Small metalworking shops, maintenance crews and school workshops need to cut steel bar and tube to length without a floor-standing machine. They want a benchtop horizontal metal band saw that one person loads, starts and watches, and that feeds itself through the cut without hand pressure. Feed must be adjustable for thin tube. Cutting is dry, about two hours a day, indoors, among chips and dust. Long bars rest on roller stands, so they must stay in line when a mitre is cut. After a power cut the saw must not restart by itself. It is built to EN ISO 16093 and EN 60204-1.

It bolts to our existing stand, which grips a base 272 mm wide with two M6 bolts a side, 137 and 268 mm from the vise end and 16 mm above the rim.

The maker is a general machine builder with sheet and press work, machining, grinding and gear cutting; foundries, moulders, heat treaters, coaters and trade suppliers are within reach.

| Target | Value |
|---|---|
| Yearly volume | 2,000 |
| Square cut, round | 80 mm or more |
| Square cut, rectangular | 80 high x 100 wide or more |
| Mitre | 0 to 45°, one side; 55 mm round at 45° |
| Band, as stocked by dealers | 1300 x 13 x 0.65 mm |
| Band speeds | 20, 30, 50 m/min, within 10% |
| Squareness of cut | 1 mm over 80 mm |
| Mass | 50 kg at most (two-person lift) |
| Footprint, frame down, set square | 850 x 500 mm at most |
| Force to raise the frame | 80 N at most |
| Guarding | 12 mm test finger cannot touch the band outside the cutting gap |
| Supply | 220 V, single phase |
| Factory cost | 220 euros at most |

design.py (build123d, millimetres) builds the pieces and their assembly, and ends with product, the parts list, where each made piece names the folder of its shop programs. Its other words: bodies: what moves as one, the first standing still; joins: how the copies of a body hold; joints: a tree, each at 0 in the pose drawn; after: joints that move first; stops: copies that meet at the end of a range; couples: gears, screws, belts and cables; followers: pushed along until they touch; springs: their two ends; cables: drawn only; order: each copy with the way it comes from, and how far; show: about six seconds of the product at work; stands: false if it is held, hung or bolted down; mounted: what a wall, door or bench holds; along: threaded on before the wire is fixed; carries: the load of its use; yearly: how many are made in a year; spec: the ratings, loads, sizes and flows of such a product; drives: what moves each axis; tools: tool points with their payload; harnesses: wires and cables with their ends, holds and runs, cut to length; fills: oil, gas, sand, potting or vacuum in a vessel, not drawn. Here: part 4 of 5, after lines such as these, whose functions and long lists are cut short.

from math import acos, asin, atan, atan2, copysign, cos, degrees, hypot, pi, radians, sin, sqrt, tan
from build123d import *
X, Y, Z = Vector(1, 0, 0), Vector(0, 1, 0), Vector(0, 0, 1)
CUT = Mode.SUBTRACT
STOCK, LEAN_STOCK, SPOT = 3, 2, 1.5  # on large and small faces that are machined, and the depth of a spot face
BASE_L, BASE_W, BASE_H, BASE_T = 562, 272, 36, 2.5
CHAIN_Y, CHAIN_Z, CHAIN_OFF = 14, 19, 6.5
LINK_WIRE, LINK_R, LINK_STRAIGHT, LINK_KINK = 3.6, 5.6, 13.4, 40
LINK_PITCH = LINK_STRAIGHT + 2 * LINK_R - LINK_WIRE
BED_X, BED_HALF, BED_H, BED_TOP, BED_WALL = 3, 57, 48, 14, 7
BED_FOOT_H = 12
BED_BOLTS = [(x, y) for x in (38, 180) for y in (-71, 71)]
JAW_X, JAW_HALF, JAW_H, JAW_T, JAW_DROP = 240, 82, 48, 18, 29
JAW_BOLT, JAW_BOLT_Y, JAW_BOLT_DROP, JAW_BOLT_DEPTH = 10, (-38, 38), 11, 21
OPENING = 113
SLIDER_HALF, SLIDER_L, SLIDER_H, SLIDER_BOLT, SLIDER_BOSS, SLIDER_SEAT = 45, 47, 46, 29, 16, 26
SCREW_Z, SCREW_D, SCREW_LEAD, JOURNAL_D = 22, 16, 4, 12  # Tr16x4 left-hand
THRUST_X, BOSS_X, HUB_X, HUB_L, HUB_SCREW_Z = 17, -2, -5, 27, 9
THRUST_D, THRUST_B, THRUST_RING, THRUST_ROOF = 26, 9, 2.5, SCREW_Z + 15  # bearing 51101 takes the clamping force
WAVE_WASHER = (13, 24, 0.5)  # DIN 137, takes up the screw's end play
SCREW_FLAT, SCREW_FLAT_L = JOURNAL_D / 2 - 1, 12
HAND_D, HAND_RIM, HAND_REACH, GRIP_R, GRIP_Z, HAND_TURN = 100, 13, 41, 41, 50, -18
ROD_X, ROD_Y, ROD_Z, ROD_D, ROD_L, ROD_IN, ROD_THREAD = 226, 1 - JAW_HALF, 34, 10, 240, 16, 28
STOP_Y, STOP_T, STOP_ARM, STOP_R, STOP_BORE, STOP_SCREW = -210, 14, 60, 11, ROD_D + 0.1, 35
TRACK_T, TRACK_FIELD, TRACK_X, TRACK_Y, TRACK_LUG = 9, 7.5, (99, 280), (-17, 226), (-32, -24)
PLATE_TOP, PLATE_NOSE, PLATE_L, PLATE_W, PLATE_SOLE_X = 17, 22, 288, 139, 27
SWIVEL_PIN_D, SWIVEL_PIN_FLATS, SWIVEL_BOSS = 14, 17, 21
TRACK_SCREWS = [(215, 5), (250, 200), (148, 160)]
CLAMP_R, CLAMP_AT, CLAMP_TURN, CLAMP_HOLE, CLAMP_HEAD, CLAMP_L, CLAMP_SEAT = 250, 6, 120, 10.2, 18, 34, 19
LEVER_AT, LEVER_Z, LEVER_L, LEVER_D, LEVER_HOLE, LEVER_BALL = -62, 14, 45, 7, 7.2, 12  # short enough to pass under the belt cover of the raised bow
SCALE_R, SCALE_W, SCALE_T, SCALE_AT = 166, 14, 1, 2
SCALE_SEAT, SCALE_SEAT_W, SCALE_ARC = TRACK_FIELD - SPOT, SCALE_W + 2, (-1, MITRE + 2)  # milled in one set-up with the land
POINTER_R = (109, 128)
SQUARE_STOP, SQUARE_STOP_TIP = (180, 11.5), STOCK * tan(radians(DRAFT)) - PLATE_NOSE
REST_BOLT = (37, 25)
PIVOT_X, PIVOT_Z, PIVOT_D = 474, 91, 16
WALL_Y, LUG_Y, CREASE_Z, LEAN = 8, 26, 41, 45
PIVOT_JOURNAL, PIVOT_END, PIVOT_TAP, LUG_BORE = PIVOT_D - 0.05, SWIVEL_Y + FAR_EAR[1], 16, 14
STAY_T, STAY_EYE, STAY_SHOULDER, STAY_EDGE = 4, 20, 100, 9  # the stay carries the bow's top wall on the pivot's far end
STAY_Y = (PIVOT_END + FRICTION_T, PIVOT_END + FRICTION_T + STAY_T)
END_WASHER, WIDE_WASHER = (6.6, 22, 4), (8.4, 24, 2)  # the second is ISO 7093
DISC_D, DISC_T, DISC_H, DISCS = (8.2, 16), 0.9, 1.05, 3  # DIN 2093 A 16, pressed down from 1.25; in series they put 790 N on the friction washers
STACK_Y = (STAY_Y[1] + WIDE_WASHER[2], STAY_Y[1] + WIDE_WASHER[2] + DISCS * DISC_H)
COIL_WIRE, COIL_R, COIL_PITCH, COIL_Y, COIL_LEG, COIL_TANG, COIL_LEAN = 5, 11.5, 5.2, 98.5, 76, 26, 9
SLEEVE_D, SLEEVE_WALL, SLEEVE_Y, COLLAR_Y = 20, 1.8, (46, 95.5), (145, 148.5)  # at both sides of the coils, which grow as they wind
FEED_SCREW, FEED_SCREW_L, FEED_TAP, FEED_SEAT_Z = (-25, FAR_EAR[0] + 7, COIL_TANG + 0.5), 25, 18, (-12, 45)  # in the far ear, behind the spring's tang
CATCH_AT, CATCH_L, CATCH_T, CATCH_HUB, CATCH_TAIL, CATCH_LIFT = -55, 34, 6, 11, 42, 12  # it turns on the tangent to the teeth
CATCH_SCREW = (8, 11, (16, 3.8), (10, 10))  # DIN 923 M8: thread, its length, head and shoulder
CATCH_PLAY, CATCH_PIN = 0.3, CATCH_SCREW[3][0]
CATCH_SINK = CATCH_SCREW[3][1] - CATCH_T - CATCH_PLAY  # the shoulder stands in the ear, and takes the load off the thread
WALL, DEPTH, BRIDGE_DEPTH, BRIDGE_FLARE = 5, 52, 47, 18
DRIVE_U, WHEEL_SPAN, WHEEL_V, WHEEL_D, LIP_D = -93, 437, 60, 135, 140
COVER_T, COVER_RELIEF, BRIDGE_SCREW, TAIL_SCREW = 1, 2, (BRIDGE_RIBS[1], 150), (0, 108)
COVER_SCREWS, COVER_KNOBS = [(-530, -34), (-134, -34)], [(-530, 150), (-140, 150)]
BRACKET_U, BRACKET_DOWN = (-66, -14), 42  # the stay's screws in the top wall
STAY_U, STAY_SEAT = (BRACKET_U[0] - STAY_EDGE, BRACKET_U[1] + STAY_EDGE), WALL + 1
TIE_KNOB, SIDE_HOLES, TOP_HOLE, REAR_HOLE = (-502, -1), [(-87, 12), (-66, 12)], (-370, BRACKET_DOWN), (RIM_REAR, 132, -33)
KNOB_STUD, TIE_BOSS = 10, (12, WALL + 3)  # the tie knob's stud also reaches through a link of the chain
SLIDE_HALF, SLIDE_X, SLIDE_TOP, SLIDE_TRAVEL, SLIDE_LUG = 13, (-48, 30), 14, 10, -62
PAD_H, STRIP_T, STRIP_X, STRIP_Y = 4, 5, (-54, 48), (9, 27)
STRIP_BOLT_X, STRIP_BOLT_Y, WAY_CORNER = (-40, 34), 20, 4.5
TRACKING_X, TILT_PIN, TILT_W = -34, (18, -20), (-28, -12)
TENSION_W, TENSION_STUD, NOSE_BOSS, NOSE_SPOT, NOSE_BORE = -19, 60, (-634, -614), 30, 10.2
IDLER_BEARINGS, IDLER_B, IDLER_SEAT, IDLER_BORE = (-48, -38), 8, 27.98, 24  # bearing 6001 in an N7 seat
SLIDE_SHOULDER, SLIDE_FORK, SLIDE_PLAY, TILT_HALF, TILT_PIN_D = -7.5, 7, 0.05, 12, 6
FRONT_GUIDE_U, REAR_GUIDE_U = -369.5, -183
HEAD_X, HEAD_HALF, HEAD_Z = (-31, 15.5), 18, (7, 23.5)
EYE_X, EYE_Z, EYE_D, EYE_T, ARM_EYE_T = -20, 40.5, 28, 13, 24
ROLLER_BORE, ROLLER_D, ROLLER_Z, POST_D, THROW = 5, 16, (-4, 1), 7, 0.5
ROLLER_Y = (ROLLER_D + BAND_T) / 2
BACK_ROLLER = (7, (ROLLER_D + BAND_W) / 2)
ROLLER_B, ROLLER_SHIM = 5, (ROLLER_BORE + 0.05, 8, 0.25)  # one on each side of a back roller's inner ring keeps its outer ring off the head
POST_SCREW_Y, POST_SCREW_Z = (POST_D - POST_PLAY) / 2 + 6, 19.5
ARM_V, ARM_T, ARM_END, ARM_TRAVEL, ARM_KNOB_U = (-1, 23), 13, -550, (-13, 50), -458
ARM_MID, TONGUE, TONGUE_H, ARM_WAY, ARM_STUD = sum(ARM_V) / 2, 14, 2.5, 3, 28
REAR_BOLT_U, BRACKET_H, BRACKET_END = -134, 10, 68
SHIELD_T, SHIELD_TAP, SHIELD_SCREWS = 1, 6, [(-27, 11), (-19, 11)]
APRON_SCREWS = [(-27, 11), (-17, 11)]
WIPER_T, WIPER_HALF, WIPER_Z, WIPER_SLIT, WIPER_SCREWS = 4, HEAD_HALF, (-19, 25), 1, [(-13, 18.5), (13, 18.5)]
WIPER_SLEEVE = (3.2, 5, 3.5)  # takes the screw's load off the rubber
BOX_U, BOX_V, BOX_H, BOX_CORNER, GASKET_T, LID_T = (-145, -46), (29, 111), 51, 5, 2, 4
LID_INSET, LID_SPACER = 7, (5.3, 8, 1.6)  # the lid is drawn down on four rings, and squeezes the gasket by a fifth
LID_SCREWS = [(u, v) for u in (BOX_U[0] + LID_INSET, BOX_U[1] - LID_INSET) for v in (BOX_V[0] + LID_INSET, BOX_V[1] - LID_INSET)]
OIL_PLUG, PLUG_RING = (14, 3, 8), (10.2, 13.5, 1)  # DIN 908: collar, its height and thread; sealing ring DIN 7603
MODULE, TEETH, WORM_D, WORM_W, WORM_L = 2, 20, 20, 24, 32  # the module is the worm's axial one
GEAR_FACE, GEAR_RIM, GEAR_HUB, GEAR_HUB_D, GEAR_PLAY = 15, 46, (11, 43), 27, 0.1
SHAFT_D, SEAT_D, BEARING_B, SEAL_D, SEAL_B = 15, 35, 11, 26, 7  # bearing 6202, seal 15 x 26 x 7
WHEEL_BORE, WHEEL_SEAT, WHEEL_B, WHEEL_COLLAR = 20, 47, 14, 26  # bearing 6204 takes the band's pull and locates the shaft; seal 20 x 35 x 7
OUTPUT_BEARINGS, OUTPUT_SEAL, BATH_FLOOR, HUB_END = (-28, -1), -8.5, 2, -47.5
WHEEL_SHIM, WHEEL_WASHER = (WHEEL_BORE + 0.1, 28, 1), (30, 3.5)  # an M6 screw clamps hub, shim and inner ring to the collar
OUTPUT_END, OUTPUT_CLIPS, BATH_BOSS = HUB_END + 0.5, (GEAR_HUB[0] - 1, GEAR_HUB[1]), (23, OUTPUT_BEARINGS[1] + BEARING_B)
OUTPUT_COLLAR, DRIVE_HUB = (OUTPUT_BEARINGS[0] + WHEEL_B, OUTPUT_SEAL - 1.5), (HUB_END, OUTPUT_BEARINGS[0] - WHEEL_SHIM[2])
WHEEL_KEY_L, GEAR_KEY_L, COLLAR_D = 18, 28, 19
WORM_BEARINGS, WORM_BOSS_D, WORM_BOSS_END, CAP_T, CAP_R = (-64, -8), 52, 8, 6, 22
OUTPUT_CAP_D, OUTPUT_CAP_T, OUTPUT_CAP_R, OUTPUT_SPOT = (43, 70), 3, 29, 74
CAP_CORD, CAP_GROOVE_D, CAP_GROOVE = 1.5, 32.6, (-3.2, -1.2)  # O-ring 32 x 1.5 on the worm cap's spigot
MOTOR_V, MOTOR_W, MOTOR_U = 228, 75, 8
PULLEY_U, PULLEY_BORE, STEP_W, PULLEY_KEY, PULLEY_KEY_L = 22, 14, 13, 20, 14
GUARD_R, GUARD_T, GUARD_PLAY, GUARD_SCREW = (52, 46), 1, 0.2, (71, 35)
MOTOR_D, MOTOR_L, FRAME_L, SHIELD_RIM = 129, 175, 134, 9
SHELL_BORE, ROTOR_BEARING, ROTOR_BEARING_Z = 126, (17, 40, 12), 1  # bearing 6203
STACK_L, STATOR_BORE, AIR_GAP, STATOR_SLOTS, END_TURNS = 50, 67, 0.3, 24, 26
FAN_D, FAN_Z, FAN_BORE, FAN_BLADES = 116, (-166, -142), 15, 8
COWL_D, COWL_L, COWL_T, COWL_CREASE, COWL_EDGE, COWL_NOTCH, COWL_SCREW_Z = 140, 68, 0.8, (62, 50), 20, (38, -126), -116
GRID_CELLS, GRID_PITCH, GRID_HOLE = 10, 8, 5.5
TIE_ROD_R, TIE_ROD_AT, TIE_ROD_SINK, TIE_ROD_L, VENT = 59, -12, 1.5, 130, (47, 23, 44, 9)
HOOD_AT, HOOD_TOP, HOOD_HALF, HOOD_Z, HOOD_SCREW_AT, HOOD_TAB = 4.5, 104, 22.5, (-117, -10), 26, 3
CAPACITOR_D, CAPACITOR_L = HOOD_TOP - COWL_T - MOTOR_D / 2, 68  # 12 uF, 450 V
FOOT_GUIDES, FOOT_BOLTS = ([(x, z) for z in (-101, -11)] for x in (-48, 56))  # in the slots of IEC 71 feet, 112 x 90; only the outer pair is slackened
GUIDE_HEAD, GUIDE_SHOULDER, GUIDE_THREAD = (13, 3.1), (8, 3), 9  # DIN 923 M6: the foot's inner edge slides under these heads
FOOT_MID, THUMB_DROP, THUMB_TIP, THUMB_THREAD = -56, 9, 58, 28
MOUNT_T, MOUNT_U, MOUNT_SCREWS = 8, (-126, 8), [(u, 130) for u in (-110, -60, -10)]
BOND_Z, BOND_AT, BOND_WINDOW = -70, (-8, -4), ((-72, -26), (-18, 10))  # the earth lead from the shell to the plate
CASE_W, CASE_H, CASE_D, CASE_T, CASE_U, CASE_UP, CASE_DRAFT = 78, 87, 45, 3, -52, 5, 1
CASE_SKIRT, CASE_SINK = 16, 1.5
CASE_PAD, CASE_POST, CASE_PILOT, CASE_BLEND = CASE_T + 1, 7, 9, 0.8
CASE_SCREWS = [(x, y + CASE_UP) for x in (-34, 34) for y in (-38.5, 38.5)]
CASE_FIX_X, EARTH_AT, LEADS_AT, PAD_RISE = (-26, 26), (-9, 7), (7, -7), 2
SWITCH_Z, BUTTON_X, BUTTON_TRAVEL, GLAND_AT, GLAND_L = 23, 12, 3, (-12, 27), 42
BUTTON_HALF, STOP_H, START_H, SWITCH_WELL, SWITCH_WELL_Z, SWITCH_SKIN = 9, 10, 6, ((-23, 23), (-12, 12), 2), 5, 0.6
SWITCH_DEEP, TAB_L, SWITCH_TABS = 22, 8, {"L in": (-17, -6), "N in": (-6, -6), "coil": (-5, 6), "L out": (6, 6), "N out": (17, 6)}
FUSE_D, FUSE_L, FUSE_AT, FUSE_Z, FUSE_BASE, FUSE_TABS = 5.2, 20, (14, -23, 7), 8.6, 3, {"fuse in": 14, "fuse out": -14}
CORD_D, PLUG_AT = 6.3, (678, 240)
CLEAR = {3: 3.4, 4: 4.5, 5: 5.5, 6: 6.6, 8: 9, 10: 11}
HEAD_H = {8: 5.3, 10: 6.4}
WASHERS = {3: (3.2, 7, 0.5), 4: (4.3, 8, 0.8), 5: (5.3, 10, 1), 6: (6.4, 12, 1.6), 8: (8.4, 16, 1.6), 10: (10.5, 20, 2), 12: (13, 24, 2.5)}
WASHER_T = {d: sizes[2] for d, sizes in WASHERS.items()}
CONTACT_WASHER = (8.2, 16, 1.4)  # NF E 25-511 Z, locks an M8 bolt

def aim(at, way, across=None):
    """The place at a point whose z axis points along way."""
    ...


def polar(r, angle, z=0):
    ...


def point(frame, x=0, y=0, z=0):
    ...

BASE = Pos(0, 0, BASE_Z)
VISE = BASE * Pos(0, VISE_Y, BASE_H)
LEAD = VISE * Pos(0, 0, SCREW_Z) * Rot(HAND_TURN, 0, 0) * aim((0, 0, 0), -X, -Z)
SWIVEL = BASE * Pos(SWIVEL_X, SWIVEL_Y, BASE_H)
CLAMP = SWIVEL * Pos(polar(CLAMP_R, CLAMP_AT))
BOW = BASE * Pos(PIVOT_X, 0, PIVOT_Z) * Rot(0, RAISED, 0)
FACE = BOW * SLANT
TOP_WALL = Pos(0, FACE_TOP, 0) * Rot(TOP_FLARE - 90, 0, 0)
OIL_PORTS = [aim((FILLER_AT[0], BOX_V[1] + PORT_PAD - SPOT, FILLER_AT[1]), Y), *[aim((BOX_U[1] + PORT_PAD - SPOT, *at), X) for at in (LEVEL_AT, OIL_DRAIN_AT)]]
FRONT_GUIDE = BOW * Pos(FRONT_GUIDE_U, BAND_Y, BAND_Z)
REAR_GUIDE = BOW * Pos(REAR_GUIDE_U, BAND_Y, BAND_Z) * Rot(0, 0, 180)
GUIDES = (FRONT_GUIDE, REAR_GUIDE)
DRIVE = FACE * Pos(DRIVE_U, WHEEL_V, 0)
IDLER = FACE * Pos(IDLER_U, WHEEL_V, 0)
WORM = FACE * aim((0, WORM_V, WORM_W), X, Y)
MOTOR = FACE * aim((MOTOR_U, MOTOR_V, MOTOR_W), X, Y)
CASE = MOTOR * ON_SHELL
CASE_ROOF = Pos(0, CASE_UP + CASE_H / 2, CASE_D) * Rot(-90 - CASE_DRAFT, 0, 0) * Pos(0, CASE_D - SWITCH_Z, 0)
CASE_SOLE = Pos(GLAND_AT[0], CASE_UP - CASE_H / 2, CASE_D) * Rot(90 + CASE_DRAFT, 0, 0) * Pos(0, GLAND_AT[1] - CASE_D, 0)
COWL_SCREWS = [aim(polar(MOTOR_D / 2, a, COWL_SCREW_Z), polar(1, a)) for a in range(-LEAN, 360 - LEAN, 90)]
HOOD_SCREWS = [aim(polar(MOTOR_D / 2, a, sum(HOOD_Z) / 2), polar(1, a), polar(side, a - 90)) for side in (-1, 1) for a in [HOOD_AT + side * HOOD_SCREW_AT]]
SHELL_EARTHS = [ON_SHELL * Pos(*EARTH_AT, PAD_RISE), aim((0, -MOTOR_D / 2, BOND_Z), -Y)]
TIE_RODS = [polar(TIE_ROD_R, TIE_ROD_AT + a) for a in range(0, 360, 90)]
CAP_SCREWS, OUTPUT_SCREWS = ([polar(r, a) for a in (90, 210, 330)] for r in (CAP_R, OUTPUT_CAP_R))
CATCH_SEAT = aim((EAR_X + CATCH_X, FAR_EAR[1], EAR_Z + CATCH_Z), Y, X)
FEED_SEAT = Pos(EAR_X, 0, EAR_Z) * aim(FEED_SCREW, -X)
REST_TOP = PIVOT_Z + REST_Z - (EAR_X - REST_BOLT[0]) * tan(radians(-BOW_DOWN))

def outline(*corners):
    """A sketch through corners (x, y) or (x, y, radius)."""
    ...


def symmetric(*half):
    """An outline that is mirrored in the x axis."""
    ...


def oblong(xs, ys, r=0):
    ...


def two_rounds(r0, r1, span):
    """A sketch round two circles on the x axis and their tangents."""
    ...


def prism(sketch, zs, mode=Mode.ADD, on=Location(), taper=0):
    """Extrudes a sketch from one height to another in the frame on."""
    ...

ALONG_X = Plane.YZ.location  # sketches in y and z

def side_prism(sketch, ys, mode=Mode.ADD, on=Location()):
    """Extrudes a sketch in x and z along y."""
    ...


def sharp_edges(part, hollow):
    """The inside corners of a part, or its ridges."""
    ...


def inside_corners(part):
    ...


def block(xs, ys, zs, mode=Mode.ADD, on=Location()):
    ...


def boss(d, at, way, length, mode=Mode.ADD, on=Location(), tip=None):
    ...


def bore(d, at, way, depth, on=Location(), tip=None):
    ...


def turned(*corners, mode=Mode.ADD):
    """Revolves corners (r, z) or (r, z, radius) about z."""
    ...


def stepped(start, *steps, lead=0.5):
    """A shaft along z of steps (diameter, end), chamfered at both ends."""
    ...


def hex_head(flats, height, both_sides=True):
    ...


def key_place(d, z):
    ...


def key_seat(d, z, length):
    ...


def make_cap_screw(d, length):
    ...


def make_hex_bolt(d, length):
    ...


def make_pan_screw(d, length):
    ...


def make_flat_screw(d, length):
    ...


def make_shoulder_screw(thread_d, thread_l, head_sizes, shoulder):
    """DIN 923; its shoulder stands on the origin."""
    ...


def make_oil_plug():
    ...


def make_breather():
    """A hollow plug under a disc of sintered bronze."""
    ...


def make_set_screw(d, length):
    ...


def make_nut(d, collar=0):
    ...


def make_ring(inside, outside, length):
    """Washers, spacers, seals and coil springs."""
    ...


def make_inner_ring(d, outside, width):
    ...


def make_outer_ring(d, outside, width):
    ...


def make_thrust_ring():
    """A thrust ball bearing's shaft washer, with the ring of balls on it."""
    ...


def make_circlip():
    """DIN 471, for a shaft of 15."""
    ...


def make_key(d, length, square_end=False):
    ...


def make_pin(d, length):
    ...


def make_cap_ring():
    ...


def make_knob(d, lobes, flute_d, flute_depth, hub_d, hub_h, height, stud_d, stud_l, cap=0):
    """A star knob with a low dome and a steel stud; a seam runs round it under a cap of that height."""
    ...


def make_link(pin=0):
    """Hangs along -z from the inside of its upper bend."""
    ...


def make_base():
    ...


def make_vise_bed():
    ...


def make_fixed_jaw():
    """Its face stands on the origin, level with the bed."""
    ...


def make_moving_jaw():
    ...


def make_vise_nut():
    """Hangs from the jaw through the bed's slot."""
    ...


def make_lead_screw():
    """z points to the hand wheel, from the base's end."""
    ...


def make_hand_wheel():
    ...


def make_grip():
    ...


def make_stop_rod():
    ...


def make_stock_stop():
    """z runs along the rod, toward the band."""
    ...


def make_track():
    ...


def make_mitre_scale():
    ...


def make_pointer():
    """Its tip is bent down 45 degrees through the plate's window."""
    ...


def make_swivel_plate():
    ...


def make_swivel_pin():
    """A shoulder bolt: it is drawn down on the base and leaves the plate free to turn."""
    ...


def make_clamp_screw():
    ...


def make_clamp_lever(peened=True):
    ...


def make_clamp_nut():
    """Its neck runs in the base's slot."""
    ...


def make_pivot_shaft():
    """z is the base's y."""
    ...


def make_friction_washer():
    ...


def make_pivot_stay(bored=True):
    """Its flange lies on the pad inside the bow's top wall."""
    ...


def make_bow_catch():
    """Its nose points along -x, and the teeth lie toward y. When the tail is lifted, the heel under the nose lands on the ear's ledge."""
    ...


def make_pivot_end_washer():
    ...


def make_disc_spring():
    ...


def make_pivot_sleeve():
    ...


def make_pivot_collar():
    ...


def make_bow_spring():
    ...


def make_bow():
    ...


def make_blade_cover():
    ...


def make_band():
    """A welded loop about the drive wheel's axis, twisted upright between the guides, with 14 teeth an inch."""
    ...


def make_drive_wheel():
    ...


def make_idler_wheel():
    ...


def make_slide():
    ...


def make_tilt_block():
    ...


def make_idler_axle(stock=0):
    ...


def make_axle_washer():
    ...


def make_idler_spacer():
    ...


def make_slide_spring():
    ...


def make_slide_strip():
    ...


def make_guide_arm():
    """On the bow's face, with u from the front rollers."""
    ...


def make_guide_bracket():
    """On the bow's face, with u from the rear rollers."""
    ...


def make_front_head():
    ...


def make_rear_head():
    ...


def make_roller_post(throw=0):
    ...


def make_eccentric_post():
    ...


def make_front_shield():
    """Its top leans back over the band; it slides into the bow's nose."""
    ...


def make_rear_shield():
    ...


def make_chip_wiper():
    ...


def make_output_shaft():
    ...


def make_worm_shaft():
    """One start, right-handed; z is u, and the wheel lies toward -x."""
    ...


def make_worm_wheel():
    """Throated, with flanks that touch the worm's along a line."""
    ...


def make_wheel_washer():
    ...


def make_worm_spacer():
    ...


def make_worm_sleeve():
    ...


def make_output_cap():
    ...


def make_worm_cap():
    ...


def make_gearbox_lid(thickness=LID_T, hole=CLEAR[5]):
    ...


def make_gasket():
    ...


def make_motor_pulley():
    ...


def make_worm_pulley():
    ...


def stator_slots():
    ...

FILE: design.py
def make_stator():
    """The stack of laminations, with air ways under the shell's screws."""
    ends = (-(FRAME_L + STACK_L) / 2, (STACK_L - FRAME_L) / 2)
    with BuildPart() as stator:
        revolve(Plane.XZ * oblong((STATOR_BORE / 2, SHELL_BORE / 2), ends), Axis.Z)
        prism(stator_slots(), ends, CUT)
        for angle, half in ((HOOD_AT - HOOD_SCREW_AT, 4.5), (HOOD_AT + HOOD_SCREW_AT, 4.5), (180 - LEAN, 13), (270 - LEAN, 13), (270, 4.5)):
            block((SHELL_BORE / 2 - 6, MOTOR_D), (-half, half), ends, CUT, Rot(0, 0, angle))
        for at in TIE_RODS:
            bore(CLEAR[4], at, -Z, FRAME_L)
    return stator.part


def make_winding():
    """Main and auxiliary coils lie in the slots; their end turns are laced into a ring at each side, and all is dipped in varnish."""
    with BuildPart() as winding:
        prism(stator_slots(), (-STACK_L / 2 - 8, STACK_L / 2 + 8), on=Pos(0, 0, -FRAME_L / 2))
        for side in (-1, 1):
            ends = sorted(side * (STACK_L / 2 + z) - FRAME_L / 2 for z in (3, END_TURNS))
            revolve(Plane.XZ * oblong((STATOR_BORE / 2 + 1, TIE_ROD_R - 5), ends, 7), Axis.Z)
    return winding.part


def make_fan():
    low, high = FAN_Z
    with BuildPart() as fan:
        turned((FAN_BORE / 2, low), (11, low, 1), (11, high - 2, 3), (FAN_D / 2 - 12, high - 2), (FAN_D / 2 - 12, high), (FAN_BORE / 2, high))
        for k in range(FAN_BLADES):
            side_prism(outline((10, high), (FAN_D / 2, high), (FAN_D / 2, low, 8), (28, low, 4), (10, high - 10)), (-1, 1), on=Rot(0, 0, k * 360 / FAN_BLADES))
        block((FAN_BORE / 2 - 1, FAN_BORE / 2 + 1), (-5, 5), FAN_Z)
    return fan.part


def cowl_wall(inset):
    """From the middle to the rim: the flat face, a crease, the round shoulder and the side."""
    r, face, lean = COWL_D / 2 - inset, inset - MOTOR_L, radians(COWL_CREASE[1])
    crease = COWL_CREASE[0] - inset * tan(lean / 2)
    return [(2.5, face), (crease, face, 2 - inset), (r, face + (r - crease) * tan(lean), COWL_EDGE - inset), (r, COWL_L - MOTOR_L)]


def make_cowl():
    r, t, (half, notch) = COWL_D / 2, COWL_T, COWL_NOTCH
    lines = [k - (GRID_CELLS - 1) / 2 for k in range(GRID_CELLS)]
    with BuildPart() as cowl:
        turned(*cowl_wall(0), *cowl_wall(t)[::-1])
        with BuildSketch(Plane.XY.offset(-MOTOR_L)):
            with Locations(*[(GRID_PITCH * i, GRID_PITCH * j) for i in lines for j in lines if 1 < abs(i) + abs(j) < GRID_CELLS - 2]):
                Rectangle(GRID_HOLE, GRID_HOLE)
        extrude(amount=t, mode=CUT)
        prism(oblong((-half, half), (notch, 0), 2), (0, r), CUT, Rot(0, 0, HOOD_AT) * ALONG_X)
        for place in COWL_SCREWS:
            bore(CLEAR[4], (0, 0, 0), Z, r, place)
    return cowl.part


def hood_form(wall=0):
    half = HOOD_HALF - wall
    with BuildPart(mode=Mode.PRIVATE) as form:
        prism(symmetric((40, half + 1), (HOOD_TOP - wall, half - 1.5, half - 2)), (HOOD_Z[0] + wall, HOOD_Z[1] - wall))
        fillet(form.faces().filter_by(Plane.XY).edges().filter_by_position(Axis.X, 41, HOOD_TOP), 2.5 - wall)
    return Rot(0, 0, HOOD_AT) * form.part


def make_capacitor_hood():
    with BuildPart() as hood:
        add(hood_form())
        prism(oblong((50, 61.5), (-HOOD_HALF - 2.5, HOOD_HALF + 2.5), 1.5), HOOD_Z, on=Rot(0, 0, HOOD_AT))
        for place in HOOD_SCREWS:
            prism(two_rounds(5.5, 7.5, 7), (-2, HOOD_TAB), on=place)
        add(hood_form(COWL_T), mode=CUT)
        bore(MOTOR_D, (0, 0, 0), -Z, FRAME_L)
        for place in HOOD_SCREWS:
            bore(CLEAR[4], (0, 0, -1), Z, HOOD_TAB + 1, place)
    return hood.part


def make_capacitor():
    """The hood holds its can down on the shell, and its two leads go in through the shell."""
    r, end = CAPACITOR_D / 2, HOOD_Z[0] + 8 + CAPACITOR_L
    with BuildPart() as capacitor:
        boss(CAPACITOR_D, (MOTOR_D / 2 + r, 0, end), -Z, CAPACITOR_L)
        fillet(capacitor.edges().filter_by(GeomType.CIRCLE), 2)
        for y in (-4, 4):
            with BuildLine() as lead:
                FilletPolyline((MOTOR_D / 2 + r, y, end), (MOTOR_D / 2 + r, y, end + 16), (MOTOR_D / 2, y, end + 16), radius=9)
            with BuildSketch(Plane((MOTOR_D / 2 + r, y, end))):
                Circle(1.1)
            sweep(path=lead.wire())
    return capacitor.part


def make_motor_shaft():
    """The shaft carries the cage rotor with its end rings, and has a flat for the fan."""
    shoulder, (journal, _, width), middle, r = PULLEY_U - MOTOR_U, ROTOR_BEARING, -FRAME_L / 2, STATOR_BORE / 2 - AIR_GAP
    inner = ROTOR_BEARING_Z - width
    with BuildPart() as shaft:
        stepped(FAN_Z[0] - 2, (FAN_BORE, FAN_Z[1]), (journal - 0.05, -FRAME_L - inner), (journal + 4, inner), (journal - 0.05, shoulder), (PULLEY_BORE - 0.02, shoulder + 3 * STEP_W - 1))
        revolve(Pos(0, 0, middle) * Plane.XZ.location * symmetric((r, STACK_L / 2), (r - 2, STACK_L / 2), (r - 3, STACK_L / 2 + 9, 2), (19, STACK_L / 2 + 9, 2), (18, STACK_L / 2), (0, STACK_L / 2)), Axis.Z)
        block((FAN_BORE / 2 - 1, FAN_BORE), (-5, 5), (FAN_Z[0] - 2, FAN_Z[1]), CUT)
        key_seat(PULLEY_BORE, shoulder + PULLEY_KEY, PULLEY_KEY_L)
    return shaft.part


def make_thumb_screw():
    """M6 with a flat drop handle riveted into its slotted end; its tip is the origin."""
    with BuildPart() as screw:
        stepped(0, (6, 41))
        with BuildPart() as handle:
            side_prism(outline((-4, 34.5, 2), (38, 32, 5), (38, 46, 5), (-4, 42, 2)), (-1.3, 1.3))
            fillet(handle.faces().filter_by(Plane.XZ).edges(), 0.6)
        boss(3, (0, -3.8, 38), Y, 7.6)
    return screw.part


def case_outline(inset=0):
    return oblong((inset - CASE_W / 2, CASE_W / 2 - inset), (CASE_UP + inset - CASE_H / 2, CASE_UP + CASE_H / 2 - inset), 5)


def switch_box_hollows():
    """The screw posts are cored from below, up to their pilot holes."""
    with BuildPart(mode=Mode.PRIVATE) as hollows:
        for at in CASE_SCREWS:
            boss(CASE_POST - 2, (*at, -CASE_SKIRT), Z, CASE_SKIRT + CASE_D - CASE_PILOT, tip=CASE_POST - 3)
        fillet(hollows.edges().group_by(Axis.Z)[-1], CASE_BLEND)
    return hollows.part


def switch_box_room():
    with BuildPart(mode=Mode.PRIVATE) as room:
        prism(case_outline(CASE_T), (CASE_D, -CASE_SKIRT), taper=CASE_DRAFT)
        bore(MOTOR_D + 2 * CASE_T, (-CASE_W, 0, -MOTOR_D / 2), X, 2 * CASE_W)
        fillet(room.faces().filter_by(GeomType.CYLINDER).sort_by(SortBy.AREA)[-1].edges(), 1)
        for at in CASE_SCREWS:
            bore(CASE_POST, (*at, CASE_D), -Z, CASE_D + CASE_SKIRT, tip=CASE_POST + 1)
        for x in CASE_FIX_X:
            bore(11, (x, 0, 0), Z, CASE_PAD, tip=10.5)
        bore(CASE_POST - 1, FUSE_AT, -Z, CASE_SKIRT, tip=CASE_POST - 0.4)
        fillet(sharp_edges(room.part, hollow=False).filter_by_position(Axis.Z, -CASE_SKIRT, CASE_D - 1), CASE_BLEND)
    return room.part


def switch_box_pilots():
    with BuildPart(mode=Mode.PRIVATE) as pilots:
        for at in CASE_SCREWS:
            boss(2.45, (*at, CASE_D), -Z, CASE_PILOT, tip=2.25)
        boss(2.45, FUSE_AT, -Z, CASE_PILOT, tip=2.25)
    return pilots.part


def switch_box_openings():
    """What the two slides leave: the switch's cut-out and the gland's hole."""
    with BuildPart(mode=Mode.PRIVATE) as openings:
        prism(oblong((-23, 23), (-12, 12), CASE_BLEND), (-CASE_T - 1, 40), on=CASE_ROOF, taper=-2 * CASE_DRAFT)  # switch cut-out 46 x 24
        boss(12.2, (0, 0, -CASE_T - 1), Z, 40, on=CASE_SOLE, tip=15)  # gland M12
    return openings.solids().sort_by(Axis.Y)


def make_switch_box():
    with BuildPart() as case:
        prism(case_outline(), (CASE_D, -CASE_SKIRT), taper=CASE_DRAFT)
        bore(MOTOR_D, (-CASE_W, 0, -MOTOR_D / 2), X, 2 * CASE_W)
        add([switch_box_room(), switch_box_hollows(), switch_box_pilots(), *switch_box_openings()], mode=CUT)
        for x in CASE_FIX_X:
            bore(CLEAR[4], (x, 0, -1), Z, CASE_PAD + 1)
        prism(oblong((-17, 17), (-13, 13), 4), (-3, 4), CUT)
    return case.part


def make_switch_lid():
    with BuildPart() as lid:
        prism(case_outline(), (0, CASE_T))
        fillet(lid.edges().group_by(Axis.Z)[-1], 1.2)
        for turn, span in zip(range(0, 360, 90), (CASE_W, CASE_H) * 2):  # lips inside the box's walls
            inside = span / 2 - CASE_T - 0.8
            prism(oblong((inside - 1.6, inside), (-18, 18), 0.6), (0, -2), on=Pos(0, CASE_UP) * Rot(0, 0, turn), taper=3)
        fillet(inside_corners(lid.part), 0.8)
        for at in CASE_SCREWS:
            bore(3.2, at, Z, CASE_T)
            bore(6, (*at, CASE_T), -Z, CASE_SINK, tip=5.8)
    return lid.part

def button_outline(play=0):
    span = (-BUTTON_HALF - play, BUTTON_HALF + play)
    return oblong(span, span, 2)


def make_switch():
    """A snap-in no-volt switch; its bezel rises round the start button."""
    with BuildPart() as switch:
        prism(oblong((-26.5, 26.5), (-16, 16), 3), (0, 13), taper=4)
        side_prism(outline((-30, 8), (0, 8, 1), (2, 14), (-30, 14)), (-16, 16), CUT)
        prism(oblong(*SWITCH_WELL), (SWITCH_WELL_Z, 14), CUT)
        prism(oblong((-22.9, 22.9), (-11.9, 11.9), 1), (-SWITCH_DEEP, 0))
        for side in (-1, 1):
            side_prism(outline((side * 22, -CASE_T - 0.05), (side * 23.5, -CASE_T - 0.05), (side * 22, -12)), (-5, 5))
            prism(button_outline(0.2), (0, SWITCH_WELL_Z), CUT, Pos(side * BUTTON_X, 0))
        for x, y in SWITCH_TABS.values():
            block((x - 3.15, x + 3.15), (y - 0.4, y + 0.4), (-SWITCH_DEEP, -SWITCH_DEEP - TAB_L))  # tabs 6.3 x 0.8
    return switch.part


def make_button(height):
    with BuildPart() as button:
        prism(button_outline(), (0, height))
        fillet(button.edges().group_by(Axis.Z)[-1], 1.5)
    return button.part


def make_dust_cap():
    """A soft clear skin over both buttons."""
    (x0, x1), (y0, y1), r = SWITCH_WELL
    with BuildPart() as cap:
        for inset, mode in ((0, Mode.ADD), (SWITCH_SKIN, CUT)):
            for end, height in ((x1, START_H), (-1, STOP_H)):
                prism(oblong((x0 + inset, end - inset), (y0 + inset, y1 - inset), r - inset), (SWITCH_WELL_Z, BUTTON_TRAVEL + height + SWITCH_SKIN - inset), mode)
    return cap.part


def make_fuse_holder():
    """An open block with two clips, two tabs 6.3 x 0.8 and one screw hole."""
    with BuildPart() as holder:
        prism(oblong((-16, 16), (-5, 5), 1), (0, FUSE_BASE))
        for x in FUSE_TABS.values():
            block((x - 0.4, x + 0.4), (-3.15, 3.15), (FUSE_BASE, FUSE_BASE + TAB_L))
            block((copysign(FUSE_L / 2 - 5, x), copysign(FUSE_L / 2 + 0.5, x)), (-3.1, 3.1), (FUSE_BASE, FUSE_Z + 1.4))
        bore(FUSE_D, (-FUSE_L / 2, 0, FUSE_Z), X, FUSE_L)
        bore(3.2, (0, 0, 0), Z, FUSE_BASE)
    return holder.part


def make_gland():
    """M12 with a bend guard."""
    with BuildPart() as gland:
        hex_head(15, 3.5)
        turned((0, -8), (6, -8), (6, 1), (6.5, 1), (6.5, 8), (4.5, GLAND_L), (0, GLAND_L))
        bore(CORD_D, (0, 0, -8), Z, GLAND_L + 8)
    return gland.part


def make_gland_nut():
    with BuildPart() as nut:
        hex_head(17, 4)
        bore(12, (0, 0, 0), Z, 4)
    return nut.part


def make_plug():
    """Two pins of 4.8 at 19, with side earth; the cord leaves at the origin."""
    with BuildPart() as plug:
        turned((0, 0), (5, 0), (6.5, 20), (15, 28, 5), (15, 42), (18.3, 42), (18.3, 60, 1), (0, 60))
        for x in (-9.5, 9.5):
            boss(4.8, (x, 0, 60), Z, 19)
    return plug.part


# ---------------------------------------------------------------- places of the pieces
FLIP = Rot(180, 0, 0)
SLIDER = VISE * Pos(JAW_X - OPENING, 0, BED_H)
VISE_NUT = SLIDER * Pos(-SLIDER_BOLT, 0, 0)
ROD = VISE * aim((ROD_X, ROD_Y, ROD_Z), -Y)
FIXED_JAW = VISE * Pos(JAW_X, 0, BED_H)
HAND = LEAD * Pos(0, 0, -HUB_X)
STOCK_STOP = VISE * aim((ROD_X, STOP_Y, ROD_Z), Y, Z)
LEVER = CLAMP * Pos(0, 0, CLAMP_SEAT + WASHER_T[10]) * Rot(0, 0, LEVER_AT)
ON_PIVOT = BOW * aim((0, 0, 0), Y, X)
COIL = BASE * aim((PIVOT_X, COIL_Y, PIVOT_Z), Y, X)
CATCH = SWIVEL * CATCH_SEAT
FEED = SWIVEL * FEED_SEAT
TENSION = FACE * aim((NOSE_BOSS[0], WHEEL_V, TENSION_W), -X)
ARM_KNOB = FACE * Pos(ARM_KNOB_U, ARM_MID, ARM_T)
THUMB = MOTOR * aim((THUMB_TIP, -MOTOR_W - THUMB_DROP, FOOT_MID), X, (0, -0.1, 1))
WORM_PULLEY, MOTOR_PULLEY = WORM * Pos(0, 0, PULLEY_U), MOTOR * Pos(0, 0, PULLEY_U - MOTOR_U)
POSTS = [guide * Pos(0, y, 0) for guide in GUIDES for y in (-ROLLER_Y, ROLLER_Y)]
BACKS = [guide * aim((BACK_ROLLER[0], 0, BACK_ROLLER[1]), Y) for guide in GUIDES]
ROLLERS = [post * Pos(0, 0, z) for post in POSTS for z in ROLLER_Z] + [back * Pos(0, 0, -ROLLER_B / 2) for back in BACKS]
GEAR_BEARINGS = [DRIVE * Pos(0, 0, OUTPUT_BEARINGS[1])] + [WORM * Pos(0, 0, z) for z in WORM_BEARINGS]
STRIP_BOLTS = [IDLER * Pos(x, y, PAD_H + STRIP_T) for x in STRIP_BOLT_X for y in (-STRIP_BOLT_Y, STRIP_BOLT_Y)]
FEET = [MOTOR * aim((x, -MOTOR_W, z), Y) for x, z in FOOT_BOLTS]
EARTHS = [*[MOTOR * place for place in SHELL_EARTHS], FACE * Pos(0, MOTOR_V) * Pos(*BOND_AT, -MOUNT_T) * FLIP]
CHAIN = BASE * Pos(-CHAIN_OFF, CHAIN_Y, CHAIN_Z + 2.5)
KINK = CHAIN * Pos(0, 0, -LINK_PITCH - LINK_WIRE / 2) * Rot(0, LINK_KINK, 0)
HANG = Pos(point(KINK, 0, 0, LINK_WIRE - LINK_R - LINK_STRAIGHT) + Z * (1.5 * LINK_WIRE - LINK_R))
LINKS = [KINK * Pos(0, 0, LINK_WIRE / 2) * Rot(0, 0, 90), HANG, HANG * Pos(0, 0, -LINK_PITCH) * Rot(0, 0, 90)]
FUSE = CASE * Pos(FUSE_AT)
WIPER_FIX = [REAR_GUIDE * aim((HEAD_X[1] + WIPER_SLEEVE[2], *at), X) for at in WIPER_SCREWS]
PLUG = aim((*PLUG_AT, 18.3), Y)

if __name__ == "__main__":
    washer = {d: make_ring(*sizes) for d, sizes in WASHERS.items()}
    nut = {d: make_nut(d) for d in (5, 6, 8)}
    cap_8 = {length: make_cap_screw(8, length) for length in (20, 25, 30, 35, 40)}
    hex_8 = {length: make_hex_bolt(8, length) for length in (12, 25, 80)}
    pan_3, wiper_screw, pan_4, cowl_screw, tie_bolt, tapping = (make_pan_screw(*sizes) for sizes in ((3, 6), (3, 8), (4, 8), (4, 10), (4, TIE_ROD_L), (2.9, 9.5)))
    rotor_bearing, cowl_spacer = make_ring(*ROTOR_BEARING), make_ring(CLEAR[4], 10, (COWL_D - MOTOR_D) / 2 - COWL_T - 0.15)
    cap_5 = {length: make_cap_screw(5, length) for length in (12, 20)}
    cap_4, cap_6 = make_cap_screw(4, 16), make_cap_screw(6, 16)
    flat_4, flat_8, shoulder_screw = make_flat_screw(4, 12), make_flat_screw(8, 20), make_shoulder_screw(6, GUIDE_THREAD, GUIDE_HEAD, GUIDE_SHOULDER)
    grub_4, grub_5, grub_6 = make_set_screw(4, 6), make_set_screw(5, 8), make_set_screw(6, 8)
    inner_6202, inner_6001, inner_625 = (make_inner_ring(*sizes) for sizes in ((15, 35, 11), (12, 28, 8), (5, 16, 5)))
    outer_6202, outer_6001, outer_625 = (make_outer_ring(*sizes) for sizes in ((15, 35, 11), (12, 28, 8), (5, 16, 5)))
    disc_spring, friction_washer, wide_washer = make_disc_spring(), make_friction_washer(), make_ring(*WIDE_WASHER)
    jaw_bolt, oil_plug, plug_ring = make_hex_bolt(JAW_BOLT, 35), make_oil_plug(), make_ring(*PLUG_RING)
    contact_washer, lid_spacer, wiper_sleeve, roller_shim = (make_ring(*sizes) for sizes in (CONTACT_WASHER, LID_SPACER, WIPER_SLEEVE, ROLLER_SHIM))
    circlip, key, link, roller_pin = make_circlip(), make_key(PULLEY_BORE, PULLEY_KEY_L), make_link(), make_pin(5, 24)
    strip, post, eccentric, cover_knob = make_slide_strip(), make_roller_post(), make_eccentric_post(), make_knob(24, 6, 8, 3.5, 12, 5, 12, 6, KNOB_STUD)

    assembly = Compound(children=[
        BASE * make_base(),  # Base-1
        BASE * aim((-CHAIN_OFF - LINK_WIRE / 2, CHAIN_Y, CHAIN_Z), -X) * make_pan_screw(5, 20),  # Chain screw-1
        *[BASE * aim((x, CHAIN_Y, CHAIN_Z), way) * nut[5] for x, way in ((0, -X), (BASE_T, X))],  # Chain nut
        CHAIN * make_link(pin=24),  # Pin link-1
        *[place * link for place in LINKS],  # Chain link

        VISE * make_vise_bed(),  # Vise bed-1
        *[VISE * Pos(*at, BED_FOOT_H - SPOT) * cap_8[25] for at in BED_BOLTS],  # Bed screw
        *[VISE * Pos(*at, -BASE_T) * FLIP * nut[8] for at in BED_BOLTS],  # Bed nut
        FIXED_JAW * make_fixed_jaw(),  # Fixed jaw-1
        *[FIXED_JAW * aim((JAW_T - SPOT, y, -JAW_BOLT_DROP), X) * jaw_bolt for y in JAW_BOLT_Y],  # Fixed jaw bolt
        SLIDER * make_moving_jaw(),  # Moving jaw-1
        VISE_NUT * make_vise_nut(),  # Vise nut-1
        SLIDER * Pos(-SLIDER_BOLT, 0, SLIDER_BOSS) * wide_washer,  # Jaw washer-1
        SLIDER * Pos(-SLIDER_BOLT, 0, SLIDER_BOSS + 2) * cap_8[35],  # Jaw screw-1
        LEAD * make_lead_screw(),  # Lead screw-1
        LEAD * Pos(0, 0, -THRUST_X - THRUST_B) * make_thrust_ring(),  # Thrust bearing inner-1
        LEAD * Pos(0, 0, -THRUST_X) * FLIP * make_ring(JOURNAL_D + 1, THRUST_D, THRUST_RING),  # Thrust bearing outer-1
        LEAD * Pos(0, 0, -BOSS_X) * washer[12],  # Thrust washer-1
        HAND * FLIP * make_ring(*WAVE_WASHER),  # Wave washer-1
        HAND * make_hand_wheel(),  # Hand wheel-1
        HAND * aim((SCREW_FLAT + 8, 0, HUB_SCREW_Z), X) * grub_6,  # Hand wheel screw-1
        HAND * Pos(GRIP_R, 0, GRIP_Z) * make_grip(),  # Crank grip-1
        ROD * Pos(0, 0, -ROD_IN) * make_stop_rod(),  # Stop rod-1
        ROD * make_nut(ROD_D),  # Rod nut-1
        STOCK_STOP * make_stock_stop(),  # Stock stop-1
        STOCK_STOP * aim((0, -ROD_D / 2 - STOP_SCREW, STOP_T / 2), -Y) * make_cap_screw(6, STOP_SCREW),  # Stock stop screw-1

        SWIVEL * make_track(),  # Track-1
        *[SWIVEL * Pos(*at, TRACK_FIELD) * flat_8 for at in TRACK_SCREWS],  # Track screw
        *[SWIVEL * Pos(*at, -BASE_T) * FLIP * nut[8] for at in TRACK_SCREWS],  # Track nut
        SWIVEL * Pos(0, 0, SCALE_SEAT) * Rot(0, 0, SCALE_AT) * make_mitre_scale(),  # Mitre scale-1
        SWIVEL * aim((SQUARE_STOP[0], SQUARE_STOP_TIP - 30, SQUARE_STOP[1]), -Y) * make_set_screw(6, 30),  # Square stop screw-1
        SWIVEL * aim((SQUARE_STOP[0], TRACK_LUG[0], SQUARE_STOP[1]), -Y) * nut[6],  # Square stop nut-1
        SWIVEL * make_swivel_plate(),  # Swivel plate-1
        SWIVEL * Pos(0, 0, SWIVEL_BOSS + 0.1) * make_swivel_pin(),  # Swivel pin-1
        SWIVEL * Pos(0, 0, -BASE_T) * FLIP * washer[10],  # Swivel washer-1
        SWIVEL * Pos(0, 0, -BASE_T - WASHER_T[10]) * FLIP * make_nut(10, 3),  # Swivel nut-1
        SWIVEL * Pos(0, 0, PLATE_TOP) * Rot(0, 0, SCALE_AT) * make_pointer(),  # Pointer-1
        *[SWIVEL * Pos(polar(r, SCALE_AT, PLATE_TOP + SCALE_T)) * pan_4 for r in POINTER_R],  # Pointer screw
        CLAMP * Pos(0, 0, CLAMP_SEAT) * washer[10],  # Clamp washer-1
        LEVER * make_clamp_screw(),  # Clamp screw-1
        LEVER * aim((0, 0, LEVER_Z), X) * make_clamp_lever(),  # Clamp lever-1
        CLAMP * Pos(0, 0, -BASE_T) * Rot(0, 0, CLAMP_AT) * make_clamp_nut(),  # Clamp nut-1
        SWIVEL * Pos(*REST_BOLT, REST_TOP - BASE_H - HEAD_H[8]) * hex_8[80],  # Rest bolt-1
        SWIVEL * Pos(*REST_BOLT, SWIVEL_BOSS) * nut[8],  # Rest nut-1
        ON_PIVOT * make_pivot_shaft(),  # Pivot shaft-1
        ON_PIVOT * Pos(0, 0, WALL_Y) * FLIP * make_pivot_end_washer(),  # Pivot end washer-1
        ON_PIVOT * Pos(0, 0, WALL_Y - END_WASHER[2]) * FLIP * cap_6,  # Pivot bolt-1
        *[ON_PIVOT * Pos(0, 0, y) * friction_washer for y in (LUG_Y, PIVOT_END)],  # Friction washer
        ON_PIVOT * Pos(0, 0, STAY_Y[1]) * wide_washer,  # Pivot washer-1
        *[ON_PIVOT * Pos(0, 0, STACK_Y[0] + (k + k % 2) * DISC_H) * Rot(180 * k, 0, 0) * disc_spring for k in range(DISCS)],  # Disc spring
        ON_PIVOT * Pos(0, 0, STACK_Y[1]) * make_nut(8, 2.4),  # Pivot nut-1
        ON_PIVOT * Pos(0, 0, SLEEVE_Y[0]) * make_pivot_sleeve(),  # Pivot sleeve-1
        ON_PIVOT * Pos(0, 0, COLLAR_Y[0]) * make_pivot_collar(),  # Pivot collar-1
        COIL * make_bow_spring(),  # Bow spring-1
        FEED * Pos(0, 0, FEED_SCREW[0] + COIL_R + COIL_WIRE / 2 + FEED_SCREW_L) * make_set_screw(6, FEED_SCREW_L),  # Feed screw-1
        FEED * nut[6],  # Feed nut-1
        CATCH * Pos(0, 0, CATCH_T + CATCH_PLAY / 2) * FLIP * Rot(0, 0, CATCH_AT + 90) * make_bow_catch(),  # Bow catch-1
        CATCH * Pos(0, 0, -CATCH_SINK) * make_shoulder_screw(*CATCH_SCREW),  # Catch screw-1

        FACE * make_bow(),  # Bow-1
        FACE * Pos(0, 0, -DEPTH) * make_blade_cover(),  # Blade cover-1
        *[FACE * Pos(*at, -DEPTH - COVER_T) * FLIP * pan_4 for at in (*COVER_SCREWS, BRIDGE_SCREW, TAIL_SCREW)],  # Cover screw
        *[FACE * Pos(*at, -DEPTH - COVER_T) * FLIP * cover_knob for at in COVER_KNOBS],  # Cover knob
        BOW * make_pivot_stay(),  # Pivot stay-1
        *[FACE * TOP_WALL * Pos(u, BRACKET_DOWN) * washer[5] for u in BRACKET_U],  # Bracket washer
        *[FACE * TOP_WALL * Pos(u, BRACKET_DOWN, WASHER_T[5]) * cap_5[20] for u in BRACKET_U],  # Bracket screw
        *[FACE * TOP_WALL * Pos(u, BRACKET_DOWN, -STAY_SEAT - STAY_T) * FLIP * nut[5] for u in BRACKET_U],  # Bracket nut
        BOW * aim((TIE_KNOB[0], WALL_Y, TIE_KNOB[1]), -Y, Z) * make_knob(24, 6, 8, 3.5, 10, 12, 19, 6, KNOB_STUD),  # Tie knob-1
        DRIVE * make_band(),  # Band-1

        IDLER * make_slide(),  # Tension slide-1
        *[IDLER * Pos(sum(STRIP_X) / 2, 0, PAD_H) * Rot(0, 0, turn) * strip for turn in (0, 180)],  # Slide strip
        *[place * washer[6] for place in STRIP_BOLTS],  # Strip washer
        *[place * Pos(0, 0, WASHER_T[6]) * cap_6 for place in STRIP_BOLTS],  # Strip bolt
        IDLER * make_tilt_block(),  # Tilt block-1
        IDLER * aim((TILT_PIN[0], -14, TILT_PIN[1]), Y) * make_pin(TILT_PIN_D, 28),  # Tilt pin-1
        IDLER * Pos(TRACKING_X, 0, SLIDE_TOP) * washer[8],  # Tracking washer-1
        IDLER * Pos(TRACKING_X, 0, SLIDE_TOP + WASHER_T[8]) * cap_8[40],  # Tracking screw-1
        IDLER * Pos(0, 0, TILT_W[1] + 30) * cap_8[30],  # Tracking lock screw-1
        IDLER * make_idler_axle(),  # Idler axle-1
        *[IDLER * Pos(0, 0, z) * inner_6001 for z in IDLER_BEARINGS],  # Idler bearing inner
        *[IDLER * Pos(0, 0, z) * outer_6001 for z in IDLER_BEARINGS],  # Idler bearing outer
        IDLER * Pos(0, 0, IDLER_BEARINGS[0] + IDLER_B) * make_idler_spacer(),  # Idler spacer-1
        IDLER * make_idler_wheel(),  # Idler wheel-1
        IDLER * Pos(0, 0, IDLER_BEARINGS[0]) * FLIP * make_axle_washer(),  # Axle washer-1
        IDLER * Pos(0, 0, IDLER_BEARINGS[0] - 3) * FLIP * flat_4,  # Axle screw-1
        TENSION * washer[10],  # Tension washer-1
        TENSION * Pos(0, 0, WASHER_T[10]) * Rot(0, 0, 56) * make_knob(63, 5, 70, 4, 26, 18, 41, 10, TENSION_STUD, cap=6.5),  # Tension knob-1
        TENSION * Pos(0, 0, NOSE_BOSS[0] - NOSE_BOSS[1]) * FLIP * make_slide_spring(),  # Slide spring-1

        FACE * Pos(FRONT_GUIDE_U, 0, 0) * make_guide_arm(),  # Guide arm-1
        ARM_KNOB * washer[8],  # Arm washer-1
        ARM_KNOB * Pos(0, 0, WASHER_T[8]) * make_knob(44, 5, 40, 3.5, 20, 10, 25, 8, ARM_STUD),  # Arm knob-1
        FACE * Pos(REAR_GUIDE_U, 0, 0) * make_guide_bracket(),  # Guide bracket-1
        FACE * Pos(REAR_BOLT_U, ARM_MID, BRACKET_H) * washer[8],  # Guide bracket washer-1
        FACE * Pos(REAR_BOLT_U, ARM_MID, BRACKET_H + WASHER_T[8]) * hex_8[25],  # Guide bracket bolt-1
        FRONT_GUIDE * make_front_head(),  # Front guide head-1
        REAR_GUIDE * make_rear_head(),  # Rear guide head-1
        *[guide * aim((EYE_X + EYE_T, 0, EYE_Z), X) * washer[8] for guide in GUIDES],  # Head washer
        *[guide * aim((EYE_X + EYE_T + WASHER_T[8], 0, EYE_Z), X) * cap_8[25] for guide in GUIDES],  # Head screw
        *[place * post for place in POSTS[0::2]],  # Plain post
        *[place * eccentric for place in POSTS[1::2]],  # Eccentric post
        *[place * aim((0, -POST_SCREW_Y, POST_SCREW_Z), -Y) * grub_4 for place in POSTS[0::2]],  # Post screw
        *[place * aim((-THROW, POST_SCREW_Y, POST_SCREW_Z), Y) * grub_4 for place in POSTS[1::2]],  # Eccentric screw
        *[place * Pos(0, 0, ROLLER_Z[0]) * FLIP * nut[5] for place in POSTS],  # Post nut
        *[place * Pos(0, 0, -12) * roller_pin for place in BACKS],  # Back roller pin
        *[place * Rot(turn, 0, 0) * Pos(0, 0, ROLLER_B / 2) * roller_shim for place in BACKS for turn in (0, 180)],  # Roller shim
        *[place * inner_625 for place in ROLLERS],  # Roller inner
        *[place * outer_625 for place in ROLLERS],  # Roller outer
        FRONT_GUIDE * make_front_shield(),  # Front shield-1
        REAR_GUIDE * make_rear_shield(),  # Rear shield-1
        REAR_GUIDE * Pos(HEAD_X[1], 0, 0) * ALONG_X * make_chip_wiper(),  # Chip wiper-1
        *[FRONT_GUIDE * aim((u, -HEAD_HALF - SHIELD_T, w), -Y) * pan_3 for u, w in SHIELD_SCREWS],  # Front shield screw
        *[REAR_GUIDE * Pos(*at, HEAD_Z[0] - SHIELD_T) * FLIP * pan_3 for at in APRON_SCREWS],  # Rear shield screw
        *[place * FLIP * wiper_sleeve for place in WIPER_FIX],  # Wiper sleeve
        *[place * washer[3] for place in WIPER_FIX],  # Wiper washer
        *[place * Pos(0, 0, WASHER_T[3]) * wiper_screw for place in WIPER_FIX],  # Wiper screw

        DRIVE * make_output_shaft(),  # Output shaft-1
        WORM * make_worm_shaft(),  # Worm shaft-1
        DRIVE * Pos(0, 0, WORM_W) * make_worm_wheel(),  # Worm wheel-1
        DRIVE * make_drive_wheel(),  # Drive wheel-1
        DRIVE * Pos(0, 0, DRIVE_HUB[1]) * make_ring(*WHEEL_SHIM),  # Wheel spacer-1
        DRIVE * Pos(0, 0, HUB_END) * FLIP * make_wheel_washer(),  # Wheel washer-1
        DRIVE * Pos(0, 0, HUB_END - WHEEL_WASHER[1]) * FLIP * make_flat_screw(6, 16),  # Wheel screw-1
        DRIVE * Pos(0, 0, OUTPUT_BEARINGS[0]) * make_inner_ring(WHEEL_BORE, WHEEL_SEAT, WHEEL_B),  # Wheel bearing inner-1
        DRIVE * Pos(0, 0, OUTPUT_BEARINGS[0]) * make_outer_ring(WHEEL_BORE, WHEEL_SEAT, WHEEL_B),  # Wheel bearing outer-1
        WORM * Pos(0, 0, WORM_BEARINGS[0] + BEARING_B) * make_worm_spacer(),  # Worm spacer-1
        WORM * Pos(0, 0, WORM_BEARINGS[0] + BEARING_B) * make_worm_sleeve(),  # Worm sleeve-1
        *[place * inner_6202 for place in GEAR_BEARINGS],  # Gear bearing inner
        *[place * outer_6202 for place in GEAR_BEARINGS],  # Gear bearing outer
        DRIVE * Pos(0, 0, OUTPUT_SEAL) * make_ring(WHEEL_BORE, SEAT_D, SEAL_B),  # Output lip seal-1
        WORM * Pos(0, 0, WORM_BOSS_END + CAP_T - SEAL_B) * make_ring(SHAFT_D, SEAL_D, SEAL_B),  # Lip seal-1
        *[DRIVE * Pos(0, 0, z) * circlip for z in OUTPUT_CLIPS],  # Circlip
        WORM * Pos(0, 0, WORM_BEARINGS[1] + BEARING_B) * circlip,  # Circlip-3
        DRIVE * key_place(WHEEL_BORE, OUTPUT_END + WHEEL_KEY_L / 2) * make_key(WHEEL_BORE, WHEEL_KEY_L, square_end=True),  # Drive wheel key-1
        DRIVE * key_place(SHAFT_D, sum(GEAR_HUB) / 2) * make_key(SHAFT_D, GEAR_KEY_L),  # Worm wheel key-1
        *[pulley * key_place(PULLEY_BORE, PULLEY_KEY) * key for pulley in (WORM_PULLEY, MOTOR_PULLEY)],  # Key
        DRIVE * Pos(0, 0, OUTPUT_BEARINGS[0]) * make_output_cap(),  # Output cap-1
        *[DRIVE * Pos(at + Z * (OUTPUT_BEARINGS[0] - OUTPUT_CAP_T)) * FLIP * flat_4 for at in OUTPUT_SCREWS],  # Output cap screw
        WORM * Pos(0, 0, WORM_BOSS_END) * make_worm_cap(),  # Worm cap-1
        WORM * Pos(0, 0, WORM_BOSS_END + sum(CAP_GROOVE) / 2) * make_cap_ring(),  # Cap O-ring-1
        *[WORM * Pos(at + Z * (WORM_BOSS_END + CAP_T + GUARD_T)) * cap_4 for at in CAP_SCREWS],  # Worm cap screw

        DRIVE * Pos(0, 0, BOX_H) * make_gasket(),  # Gasket-1
        *[FACE * Pos(*at, BOX_H) * lid_spacer for at in LID_SCREWS],  # Lid spacer
        DRIVE * Pos(0, 0, BOX_H + LID_SPACER[2]) * make_gearbox_lid(),  # Gearbox lid-1
        *[FACE * Pos(*at, BOX_H + LID_SPACER[2] + LID_T) * cap_5[12] for at in LID_SCREWS],  # Lid screw
        *[FACE * port * plug_ring for port in OIL_PORTS],  # Sealing ring
        FACE * OIL_PORTS[0] * Pos(0, 0, PLUG_RING[2]) * make_breather(),  # Filler breather-1
        FACE * OIL_PORTS[1] * Pos(0, 0, PLUG_RING[2]) * oil_plug,  # Oil level plug-1
        FACE * OIL_PORTS[2] * Pos(0, 0, PLUG_RING[2]) * oil_plug,  # Oil drain plug-1

        WORM_PULLEY * make_worm_pulley(),  # Worm pulley-1
        MOTOR_PULLEY * make_motor_pulley(),  # Motor pulley-1
